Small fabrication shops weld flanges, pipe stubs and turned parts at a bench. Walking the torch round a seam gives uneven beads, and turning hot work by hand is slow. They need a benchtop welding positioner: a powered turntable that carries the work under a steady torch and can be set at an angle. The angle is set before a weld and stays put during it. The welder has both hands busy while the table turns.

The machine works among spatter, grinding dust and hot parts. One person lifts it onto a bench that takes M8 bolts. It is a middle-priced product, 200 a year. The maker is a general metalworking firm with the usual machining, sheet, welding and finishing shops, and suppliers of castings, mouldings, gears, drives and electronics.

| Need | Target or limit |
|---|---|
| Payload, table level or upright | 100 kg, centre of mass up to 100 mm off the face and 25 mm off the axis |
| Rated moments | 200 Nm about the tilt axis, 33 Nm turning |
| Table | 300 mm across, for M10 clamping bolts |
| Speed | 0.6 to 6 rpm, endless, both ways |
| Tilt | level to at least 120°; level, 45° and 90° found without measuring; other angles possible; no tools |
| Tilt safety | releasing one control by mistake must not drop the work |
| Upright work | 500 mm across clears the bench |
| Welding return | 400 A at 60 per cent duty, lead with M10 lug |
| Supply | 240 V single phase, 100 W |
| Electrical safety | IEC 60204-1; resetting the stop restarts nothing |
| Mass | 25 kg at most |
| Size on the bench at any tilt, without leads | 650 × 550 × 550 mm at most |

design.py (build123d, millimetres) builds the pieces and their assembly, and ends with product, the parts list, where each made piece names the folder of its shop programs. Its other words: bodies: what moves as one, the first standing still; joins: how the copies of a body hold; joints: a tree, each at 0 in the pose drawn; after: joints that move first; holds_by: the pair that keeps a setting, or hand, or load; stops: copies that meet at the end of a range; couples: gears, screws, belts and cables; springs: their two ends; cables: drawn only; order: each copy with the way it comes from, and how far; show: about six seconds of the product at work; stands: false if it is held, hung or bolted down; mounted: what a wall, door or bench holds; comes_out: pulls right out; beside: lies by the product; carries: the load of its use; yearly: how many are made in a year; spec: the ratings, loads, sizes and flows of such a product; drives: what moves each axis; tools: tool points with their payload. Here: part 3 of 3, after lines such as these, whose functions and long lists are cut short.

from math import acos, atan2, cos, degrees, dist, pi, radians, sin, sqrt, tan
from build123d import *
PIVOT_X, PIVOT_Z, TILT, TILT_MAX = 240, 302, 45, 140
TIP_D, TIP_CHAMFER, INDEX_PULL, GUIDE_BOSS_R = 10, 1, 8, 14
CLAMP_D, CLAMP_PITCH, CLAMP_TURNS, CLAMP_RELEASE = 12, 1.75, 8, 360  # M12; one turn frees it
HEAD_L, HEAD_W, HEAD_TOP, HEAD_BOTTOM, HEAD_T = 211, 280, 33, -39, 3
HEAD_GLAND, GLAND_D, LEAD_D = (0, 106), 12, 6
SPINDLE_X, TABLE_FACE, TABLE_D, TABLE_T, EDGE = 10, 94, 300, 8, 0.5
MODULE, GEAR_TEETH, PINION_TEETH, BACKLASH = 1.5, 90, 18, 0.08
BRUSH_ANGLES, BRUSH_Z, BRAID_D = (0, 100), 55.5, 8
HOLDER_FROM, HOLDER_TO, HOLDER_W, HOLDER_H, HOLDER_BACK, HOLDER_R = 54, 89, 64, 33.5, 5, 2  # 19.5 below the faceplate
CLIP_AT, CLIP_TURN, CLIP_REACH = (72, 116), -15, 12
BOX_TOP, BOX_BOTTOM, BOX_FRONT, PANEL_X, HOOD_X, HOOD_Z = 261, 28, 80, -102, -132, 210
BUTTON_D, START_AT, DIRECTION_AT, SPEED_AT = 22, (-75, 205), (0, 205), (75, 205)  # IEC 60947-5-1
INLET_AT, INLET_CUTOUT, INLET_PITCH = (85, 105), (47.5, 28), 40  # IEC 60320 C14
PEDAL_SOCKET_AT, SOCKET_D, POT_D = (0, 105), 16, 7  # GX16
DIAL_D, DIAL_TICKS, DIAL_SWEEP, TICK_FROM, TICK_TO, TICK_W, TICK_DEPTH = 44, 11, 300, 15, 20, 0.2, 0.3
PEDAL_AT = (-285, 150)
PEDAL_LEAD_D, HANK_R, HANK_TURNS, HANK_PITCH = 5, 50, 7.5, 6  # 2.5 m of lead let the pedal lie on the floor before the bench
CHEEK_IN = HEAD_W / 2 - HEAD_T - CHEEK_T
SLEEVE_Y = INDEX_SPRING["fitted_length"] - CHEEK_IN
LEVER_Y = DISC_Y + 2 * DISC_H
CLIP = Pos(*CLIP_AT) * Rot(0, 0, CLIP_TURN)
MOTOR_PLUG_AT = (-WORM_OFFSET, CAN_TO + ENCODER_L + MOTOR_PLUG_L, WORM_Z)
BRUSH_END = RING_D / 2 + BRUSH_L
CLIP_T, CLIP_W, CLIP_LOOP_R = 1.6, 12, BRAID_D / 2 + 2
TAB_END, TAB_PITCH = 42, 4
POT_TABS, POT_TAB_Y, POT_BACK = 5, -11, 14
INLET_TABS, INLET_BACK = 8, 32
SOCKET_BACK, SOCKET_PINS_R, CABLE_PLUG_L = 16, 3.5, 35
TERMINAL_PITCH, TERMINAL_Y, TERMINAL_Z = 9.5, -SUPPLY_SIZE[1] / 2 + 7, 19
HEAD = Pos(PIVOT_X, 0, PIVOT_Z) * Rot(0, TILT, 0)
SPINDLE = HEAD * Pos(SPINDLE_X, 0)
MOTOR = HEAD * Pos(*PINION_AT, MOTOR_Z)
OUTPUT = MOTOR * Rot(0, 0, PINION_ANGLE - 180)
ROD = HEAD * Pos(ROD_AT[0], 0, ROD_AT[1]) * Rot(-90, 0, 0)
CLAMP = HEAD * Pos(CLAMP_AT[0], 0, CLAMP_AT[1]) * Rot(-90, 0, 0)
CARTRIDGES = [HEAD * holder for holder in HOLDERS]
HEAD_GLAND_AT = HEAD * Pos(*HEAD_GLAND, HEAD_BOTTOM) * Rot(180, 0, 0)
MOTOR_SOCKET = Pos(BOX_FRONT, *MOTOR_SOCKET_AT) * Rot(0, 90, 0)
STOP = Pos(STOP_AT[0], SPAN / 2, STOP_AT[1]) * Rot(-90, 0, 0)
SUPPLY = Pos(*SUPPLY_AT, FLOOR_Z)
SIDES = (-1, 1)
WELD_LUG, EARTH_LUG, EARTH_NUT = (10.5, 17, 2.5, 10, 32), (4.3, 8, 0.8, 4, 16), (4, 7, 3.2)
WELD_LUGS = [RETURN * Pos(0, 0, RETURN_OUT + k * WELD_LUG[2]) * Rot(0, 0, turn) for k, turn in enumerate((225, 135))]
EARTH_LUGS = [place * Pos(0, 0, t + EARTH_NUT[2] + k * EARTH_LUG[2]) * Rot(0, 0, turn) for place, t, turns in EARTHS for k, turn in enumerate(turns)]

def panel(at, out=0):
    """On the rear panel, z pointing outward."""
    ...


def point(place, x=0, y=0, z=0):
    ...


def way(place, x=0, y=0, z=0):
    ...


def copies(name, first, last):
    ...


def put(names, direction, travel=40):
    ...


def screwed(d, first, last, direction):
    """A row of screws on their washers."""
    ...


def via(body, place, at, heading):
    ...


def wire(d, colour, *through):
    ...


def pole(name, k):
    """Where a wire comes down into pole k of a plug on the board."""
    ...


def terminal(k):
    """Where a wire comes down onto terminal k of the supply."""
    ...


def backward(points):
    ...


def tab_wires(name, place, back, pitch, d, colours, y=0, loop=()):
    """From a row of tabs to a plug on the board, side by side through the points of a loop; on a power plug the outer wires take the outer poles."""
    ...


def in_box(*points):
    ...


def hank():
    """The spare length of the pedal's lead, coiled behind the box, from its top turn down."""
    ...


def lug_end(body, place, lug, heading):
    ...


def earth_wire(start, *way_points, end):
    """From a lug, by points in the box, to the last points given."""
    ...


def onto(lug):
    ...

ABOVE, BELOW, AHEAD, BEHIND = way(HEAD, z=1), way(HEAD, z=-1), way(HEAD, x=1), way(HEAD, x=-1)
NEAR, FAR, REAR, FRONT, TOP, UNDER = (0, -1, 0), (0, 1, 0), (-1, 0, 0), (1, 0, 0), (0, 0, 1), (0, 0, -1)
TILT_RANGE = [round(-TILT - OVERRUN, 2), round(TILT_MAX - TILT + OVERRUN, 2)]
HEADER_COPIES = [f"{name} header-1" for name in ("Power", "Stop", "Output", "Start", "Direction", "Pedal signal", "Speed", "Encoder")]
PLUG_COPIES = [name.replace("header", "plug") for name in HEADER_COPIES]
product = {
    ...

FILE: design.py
    "joins": [
        *([part, "Head housing-1", "weld"] for part in ("Head stiffener-1", "Cheek-1", "Clamp cheek-1", *copies("Corner block", 1, 4))),  # MAG fillet, 3 mm
        *([nut, "Cross member-1", "weld"] for nut in copies("Weld nut", 1, 8)),  # projection welded
        ["Pivot bush-1", "Near side plate-1", "press"], ["Pivot bush-2", "Far side plate-1", "press"],
        ["Pivot pin-1", "Cheek-1", "press"], ["Pivot pin-2", "Clamp cheek-1", "press"], ["Clamp stud-1", "Clamp cheek-1", "press"],
        ["Friction lining-1", "Head housing-1", "glue"], ["Friction lining-2", "Pressure plate-1", "glue"],  # bonded with epoxy, on bare metal
        ["Bearing outer ring-1", "Bearing housing-1", "press"],
        *([ring, "Spindle-1", "press"] for ring in (*copies("Bearing inner ring", 1, 2), "Slip ring-1")),
        ["Sleeve pin-1", "Index rod-1", "press"], ["Sleeve pin-1", "Rod sleeve-1", "press"],
        ["Speed knob-1", "Potentiometer shaft-1", "press"],
        ["Earth stud-3", "Box cover-1", "press"], ["Earth stud-4", "Cross member-1", "press"],
        *([nut, "Head cover-1", "press"] for nut in copies("Clinch nut M4", 1, 6)),
        *([part, "Chassis-1", "press"]
          for part in (*copies("Clinch nut M5", 1, 7), *copies("Clinch nut M3", 1, 2), *copies("Standoff", 1, 4), *copies("Earth stud", 1, 2))),
        *([header, "Speed board-1", "solder"] for header in HEADER_COPIES),
        *([plug, header, "press"] for plug, header in zip(PLUG_COPIES, HEADER_COPIES)),
    ],

    "joints": [
        # With the clamp slack, one hand pulls the ball and the other swings the table by the top of its rim: 30 N when it is empty.
        {"name": "tilt", "type": "hinge", "on": "frame", "moves": "head", "at": point(HEAD), "axis": [0, 1, 0], "range": TILT_RANGE,
         "after": {"clamp": CLAMP_RELEASE, "index": INDEX_PULL}, "holds_by": ["Index rod-1", "Far side plate-1"]},
        {"name": "index", "type": "slide", "on": "head", "moves": "rod", "at": point(ROD), "axis": list(NEAR), "range": [0, INDEX_PULL]},
        {"name": "table", "type": "hinge", "on": "head", "moves": "table", "at": point(SPINDLE, z=TABLE_FACE), "axis": ABOVE},
        {"name": "pinion", "type": "hinge", "on": "head", "moves": "pinion", "at": point(MOTOR), "axis": ABOVE},
        {"name": "clamp", "type": "screw", "on": "head", "moves": "lever", "at": point(CLAMP, z=LEVER_Y), "axis": list(FAR), "pitch": CLAMP_PITCH,
         "range": [0, 360 * CLAMP_TURNS], "comes_out": True},
        {"name": "speed", "type": "hinge", "on": "frame", "moves": "knob", "at": point(panel(SPEED_AT)), "axis": list(REAR),
         "range": [-DIAL_SWEEP / 2, DIAL_SWEEP / 2], "holds_by": ["Potentiometer shaft-1", "Potentiometer-1"]},
    ],
    "stops": [
        *({"joint": "tilt", "at": end, "between": ["Index rod-1", "Near side plate-1"]} for end in TILT_RANGE),
        {"joint": "index", "at": 0, "between": ["Index rod-1", "Clamp cheek-1"]},
        {"joint": "index", "at": INDEX_PULL, "between": ["Rod sleeve-1", "Cheek-1"]},
        {"joint": "clamp", "at": 0, "between": ["Clamp lever-1", "Pressure plate-1"]},
    ],
    "springs": [{"copy": "Index spring-1", "from": ["head", point(ROD, z=-CHEEK_IN)], "to": ["rod", point(ROD, z=SLEEVE_Y)]}],
    "couples": [{"follows": "pinion", "drive": "table", "ratio": -GEAR_TEETH / PINION_TEETH, "between": ["Pinion-1", "Main gear-1"]}],
    # The peak is what the board's 4.5 A limit gives; the worm holds an unbalanced load without a brake.
    # 100 kg at 25 mm off the axis asks 25 Nm, brushes and seals 2, and speeding up in half a second 5.
    "drives": [{"joint": "table", "by": ["Gearmotor case-1", "Gearmotor shaft-1"], "rated": 33, "peak": 50, "speed": 36, "brake": False}],
    "tools": [{"on": "Faceplate-1", "at": point(SPINDLE, z=TABLE_FACE), "payload_kg": 100}],
    "carries": [{"on": ["Faceplate-1"], "newtons": 1000}],
    # Empty, it stands by itself; the full load on the upright table lies past the toes, so four M8 bolts hold the feet to the bench.
    "stands": False, "mounted": ["Near side plate-1", "Far side plate-1"],
    "beside": ["Foot pedal-1"],
    # Rails   240 V 0.6 A: inlet, fuse and switch to the supply's L and N. The closed box sheds its 11 W through its walls.
    #         24 V 4.5 A: supply to plug "supply", board fuse, stop button (plug "stop"), main relay, chopper.
    #         5 V 20 mA: the board's regulator, for controller, encoder, speed knob, pedal, direction switch and current limit.
    # Earth   inlet to a stud of its own; from a second stud to supply and cover, and from the cover to the cross member.
    # Motor   24 V, 3 A rated, held to 4.5 A: 74 A MOSFET and 8 A reversing relay, plug "motor", 2 x 1 mm2 through the motor socket.
    # Encoder plug "encoder", 3 x 0.25 mm2 in the same lead: 60 to 600 pulses a second close the speed loop, and without them the motor stops.
    # Stop    cuts the 24 V and drops the main relay, which only the start button (plug "start", with its lamp) picks up again.
    # Inputs  pedal (plug "pedal") frees the chopper; knob (plug "speed") sets 0.6 to 6 rpm; switch (plug "direction") asks for the other
    #         way: the controller ramps down, waits until pulses and motor volts have ended, and only then throws the relay.
    # Return  400 A at 60 per cent: faceplate, slip ring, two brushes, two 25 mm2 braids, return terminal. Pad, insulators, brush holders and
    #         motor carrier keep all that touches the table off the head and off earth.
    # The four leads between box and chassis hang in loops, 60 and more to spare with the chassis drawn out 220.
    "cables": [
        *(wire(2.4, colour, via("frame", panel(INLET_AT), (x, 0, -INLET_BACK), (0, 0, -1)), *terminal(k))
          for k, x, colour in ((0, INLET_TABS, "brown plastic"), (1, 0, "blue plastic"))),
        earth_wire(EARTH_LUGS[0], ((-54, 86, 88), (0, 0.3, 1)), end=[via("frame", panel(INLET_AT), (-INLET_TABS, 0, -INLET_BACK), (0, 0, 1))]),
        earth_wire(EARTH_LUGS[1], ((-58, 55, 76), (0.5, -1, 0.3)), ((-26, 20, 90), (1, -0.6, 0)), end=terminal(2)),
        earth_wire(EARTH_LUGS[2], ((-58, 122, 80), (1, 0, 0.4)), ((30, 110, 85), (1, -0.6, 0)), ((52, 60, 115), (0, -1, 0.8)),
                   ((40, 70, 165), (0, 1, 0.3)), ((32, 112, 150), (-0.3, 1, -0.6)), end=onto(EARTH_LUGS[3])),
        earth_wire(EARTH_LUGS[4], ((-10, 102, 162), (1, -0.1, 0.5)), ((35, 104, 185), (1, 0.1, 0)), end=onto(EARTH_LUGS[5])),
        *(wire(2.2, colour, *backward(terminal(k)), via("frame", SUPPLY, (-10 + 6 * n, TERMINAL_Y - 26, 64), (-1, -0.8, 0)), *pole("supply", n))
          for k, n, colour in ((5, 0, "red plastic"), (4, 1, "black plastic"))),
        *tab_wires("stop", STOP, TAB_END, TAB_PITCH, 2.2, ("red", "red"),
                   loop=[((-25, 55, 225), (0.3, -1, 0.5)), ((-5, -70, 232), (0, -1, -0.2)), ((-8, -115, 170), (0, 0, -1))]),
        *tab_wires("start", panel(START_AT), TAB_END, TAB_PITCH, 1.4, ("orange", "orange", "red", "black")),
        *tab_wires("direction", panel(DIRECTION_AT), TAB_END, TAB_PITCH, 1.4, ("white", "white")),
        *tab_wires("speed", panel(SPEED_AT), POT_BACK, POT_TABS, 1.4, ("grey", "white", "grey"), POT_TAB_Y),
        *tab_wires("pedal", panel(PEDAL_SOCKET_AT), SOCKET_BACK, 2 * SOCKET_PINS_R, 1.4, ("green", "green")),
        wire(PEDAL_LEAD_D, "black rubber", via("frame", panel(PEDAL_SOCKET_AT), (0, 0, CABLE_PLUG_L), (0, 0, 1)),
             ["frame", [PANEL_X - 105, 25, 75], [0, 1, -1]], *hank(), via("frame", Pos(*PEDAL_AT), (58, 0, 14), REAR)),
        wire(4.5, "black plastic", via("frame", MOTOR_SOCKET, (SOCKET_PINS_R, 0, -SOCKET_BACK), UNDER),
             *in_box(((25, 70, 218), (0, -1, 0)), ((40, -80, 215), (0, -1, -0.2)), ((52, -118, 170), (0, 0, -1)), ((48, -72, 118), (0, 1, -0.5))),
             *pole("motor", 1)),
        wire(3.5, "grey plastic", via("frame", MOTOR_SOCKET, (-SOCKET_PINS_R, 0, -SOCKET_BACK), UNDER),
             *in_box(((15, 70, 240), (0, -1, 0)), ((25, -75, 238), (0, -1, -0.2)), ((28, -100, 205), (0, 0.3, -1)), ((25, -25, 165), (0, 0.3, -1)),
                     ((28, -80, 112), (0, -1, -0.5))), *pole("encoder", 1)),
        # The loop between gland and plug is 260 long, for 215 at full tilt
        wire(LEAD_D, "black rubber", via("head", MOTOR, MOTOR_PLUG_AT, FAR),
             via("head", HEAD, (-55, 113, -9), (1, 0, 0)), via("head", HEAD, (-21, 108, -9), (1, -0.15, 0)),
             via("head", HEAD_GLAND_AT, (0, 0, -8), TOP), via("head", HEAD_GLAND_AT, (0, 0, 22), TOP),
             *in_box(((183, HEAD_GLAND[1], 190), UNDER), ((160, HEAD_GLAND[1], 130), REAR), ((137, HEAD_GLAND[1], 195), TOP)),
             via("frame", MOTOR_SOCKET, (0, 0, CABLE_PLUG_L), UNDER)),
        *(wire(BRAID_D, "black rubber", *(via("head", place, (x, 0, BRUSH_Z), FRONT) for x in (BRUSH_END, HOLDER_TO)),
               *route, lug_end("head", lug, WELD_LUG, -1))
          for place, lug, route in zip(CARTRIDGES, WELD_LUGS, (
              [via("head", HEAD, (122, 6, 36), (0.15, 0.35, -1))],
              [via("head", HEAD, (20, 116, 48), (1, 0, -0.25)),
               *(via("head", HEAD * CLIP, (s * CLIP_W / 2, -CLIP_REACH, HEAD_TOP + CLIP_LOOP_R + 0.1), FRONT) for s in SIDES),
               via("head", HEAD, (113, 87, 37), (0.8, -0.8, -0.4))]))),
    ],
    # The screws of pivots, drive, bearing housing and faceplate, and the ball, go in with thread locker: the faceplate's to 20 Nm on the bare
    # slip ring, those on laminate to 4 Nm, the brush holders' to 1.5. The index rod's guides and the clamp stud's thread are greased.
    "order": [
        {"put": ["Cross member-1"]},
        put(copies("Weld nut", 1, 4), FAR), put(copies("Weld nut", 5, 8), NEAR),
        put("Earth stud-4", FRONT, 20), *(put(name, REAR, 20) for name in ("Earth nut-7", "Earth lug-6", "Earth nut-8")),
        put("Motor socket-1", FRONT), put("Motor socket nut-1", REAR),
        {"group": "box cover", "steps": [
            {"put": ["Box cover-1"]}, put("Earth stud-3", FAR, 20), put("Earth nut-5", NEAR, 20),
            put("Stop button-1", FAR, 50), put("Button nut-1", NEAR, 50)]},
        put("@box cover", TOP, 240),
        {"group": "head", "steps": [
            {"put": ["Head housing-1"]}, put("Head stiffener-1", BELOW, 80), put(["Cheek-1", "Clamp cheek-1"], BELOW, 70),
            put(copies("Corner block", 1, 4), BELOW),
            put("Pivot pin-1", FAR, 30), put("Pivot pin-2", NEAR, 30), put("Clamp stud-1", NEAR, 60), put("Friction lining-1", FAR, 45),
            put("Grease nipple-1", ABOVE),
            put("Return terminal-1", AHEAD), put("Return terminal nut-1", BEHIND, 30),
            {"group": "bearings", "steps": [
                {"put": ["Bearing housing-1"]}, put(["Bearing outer ring-1", "Bearing inner ring-1"], ABOVE),
                put("Bearing spacer-1", BELOW, 60), put(["Bearing outer ring-2", "Bearing inner ring-2"], BELOW)]},
            put("Housing pad-1", ABOVE), put("@bearings", ABOVE), put(copies("Insulator", 1, 6), BELOW), *screwed(6, 1, 6, BELOW),
            {"group": "spindle", "steps": [{"put": ["Spindle-1"]}, put("Slip ring-1", ABOVE, 60), put("Support ring-1", BELOW, 110)]},
            put("@spindle", ABOVE, 110), put("Support ring-2", BELOW, 70), put("Gear key-1", AHEAD, 20),
            put("Main gear-1", BELOW, 80), put("Locknut-1", BELOW),
            {"group": "drive", "steps": [
                {"put": ["Motor carrier-1"]}, put(copies("Motor post", 1, 4), ABOVE), put(copies("Countersunk screw M8", 1, 4), BELOW),
                put(["Gearmotor case-1", "Gearmotor shaft-1"], BELOW), put(copies("Countersunk screw M6", 1, 3), ABOVE),
                put("Pinion key-1", way(OUTPUT, x=1), 10), *(put(name, ABOVE, 30) for name in ("Pinion-1", "Pinion washer-1", "Screw M4-7"))]},
            put("@drive", BELOW, 80), put("Motor plate-1", ABOVE), *screwed(8, 11, 14, ABOVE),
            *(step for k, place in enumerate(CARTRIDGES, 1) for step in (
                {"group": f"cartridge {k}", "steps": [
                    {"put": [f"Brush holder-{k}"]}, put(copies("Brush spring", 2 * k - 1, 2 * k), way(place, x=-1)), put(f"Brush-{k}", way(place, x=-1))]},
                put(f"@cartridge {k}", way(place, x=1)))),
            put(copies("Holder screw", 1, 4), ABOVE), put("Braid clip-1", ABOVE), put("Screw M4-8", ABOVE),
            *(put(name, AHEAD) for name in ("Braid lug-1", "Braid lug-2", "Washer M10-1", "Nut M10-1")),
            {"group": "sleeve", "steps": [{"put": ["Rod sleeve-1"]}, put("Index spring-1", NEAR)]},
            put("@sleeve", BELOW), put("Index rod-1", NEAR, 300), put("Sleeve pin-1", BELOW)]},
        {"group": "far side", "steps": [
            {"put": ["Far side plate-1"]}, put("Pivot bush-2", NEAR), put("@head", NEAR, 50), *screwed(8, 10, 10, FAR),
            {"group": "pressure plate", "steps": [{"put": ["Pressure plate-1"]}, put("Friction lining-2", NEAR, 20)]},
            *(put(name, FAR) for name in ("@pressure plate", *copies("Brake disc spring", 1, 2), "Clamp lever-1")),
            {"group": "head cover", "steps": [
                {"put": ["Head cover-1"]}, put(copies("Clinch nut M4", 1, 3), AHEAD, 20), put(copies("Clinch nut M4", 4, 6), BEHIND, 20),
                put("Gland-1", BELOW), put("Gland nut-1", ABOVE)]},
            put("@head cover", BELOW, 60), *screwed(4, 1, 3, BEHIND), *screwed(4, 4, 6, AHEAD), put(copies("Screw M5", 8, 11), BELOW)]},
        put("@far side", FAR, 400), *screwed(8, 5, 8, FAR),
        {"group": "near side", "steps": [{"put": ["Near side plate-1"]}, put("Pivot bush-1", FAR)]},
        put("@near side", NEAR, 100), *screwed(8, 1, 4, NEAR), *screwed(8, 9, 9, NEAR), put("Ball knob-1", NEAR), put("Motor plug-1", FRONT, 20),
        {"group": "electrics", "steps": [
            {"put": ["Chassis-1"]},
            put(copies("Clinch nut M5", 1, 3), UNDER, 20),
            *({"put": copies("Clinch nut M5", k, k + 1), "path": [[0, y, 0], [200, 0, 100]]} for k, y in ((4, 30), (6, -30))),
            put(copies("Clinch nut M3", 1, 2), FRONT, 20), put([*copies("Standoff", 1, 4), *copies("Earth stud", 1, 2)], UNDER, 20),
            *(put(name, TOP, 20) for name in ("Earth nut-1", "Earth nut-3", *copies("Earth lug", 1, 3), "Earth nut-2", "Earth nut-4")),
            put("Power supply-1", TOP), put(copies("Screw M3", 5, 6), UNDER),
            {"group": "board", "steps": [{"put": ["Speed board-1"]}, put(HEADER_COPIES, TOP, 20)]},
            put("@board", TOP), put(copies("Screw M3", 1, 4), TOP),
            put(["Mains inlet-1", "Start button-1", "Direction switch-1", "Pedal socket-1"], REAR, 50),
            put(copies("Screw M3", 7, 8), REAR), put([*copies("Button nut", 2, 3), "Pedal socket nut-1"], FRONT, 50),
            put(["Potentiometer-1", "Potentiometer shaft-1"], FRONT), *(put(name, REAR) for name in ("Dial-1", "Potentiometer nut-1", "Speed knob-1")),
            put(PLUG_COPIES, TOP, 20)]},
        # With the chassis standing behind the box, its earth lead goes on the cover's stud, and the leads of stop, motor and encoder into the board
        *(put(name, NEAR, 20) for name in ("Earth lug-4", "Earth lug-5", "Earth nut-6")),
        put("@electrics", REAR, 220), *screwed(5, 1, 3, TOP), *screwed(5, 4, 5, NEAR), *screwed(5, 6, 7, FAR),
        put("Faceplate-1", ABOVE), put(copies("Faceplate screw", 1, 4), ABOVE),
        put("Pedal plug-1", REAR), put("Foot pedal-1", TOP),
    ],
    "show": [
        {"move": {"clamp": CLAMP_RELEASE, "index": INDEX_PULL}, "seconds": 0.5}, {"move": {"tilt": -TILT}, "seconds": 0.8},
        {"move": {"index": 0, "clamp": 0, "speed": -120}, "seconds": 0.5}, {"move": {"table": 180}, "seconds": 1.3, "steady": True},
        {"move": {"clamp": CLAMP_RELEASE, "index": INDEX_PULL}, "seconds": 0.5}, {"move": {"tilt": 90 - TILT}, "seconds": 1.1},
        {"move": {"index": 0, "clamp": 0}, "seconds": 0.5}, {"move": {"table": 360}, "seconds": 1.3, "steady": True},
    ],
    "spec": {
        "grams": 23500, "volts": 240, "watts": 100,
        "mates": [["Return terminal-1", "M10"]],
        "loads": [{"joint": "tilt", "newton_metres": 200}, {"joint": "table", "newton_metres": 33}],
        "work": [{"drive": "pinion", "by": "motor", "out": "table", "travel": 72, "newtons": 25000, "rated": 7000}],
    },
}
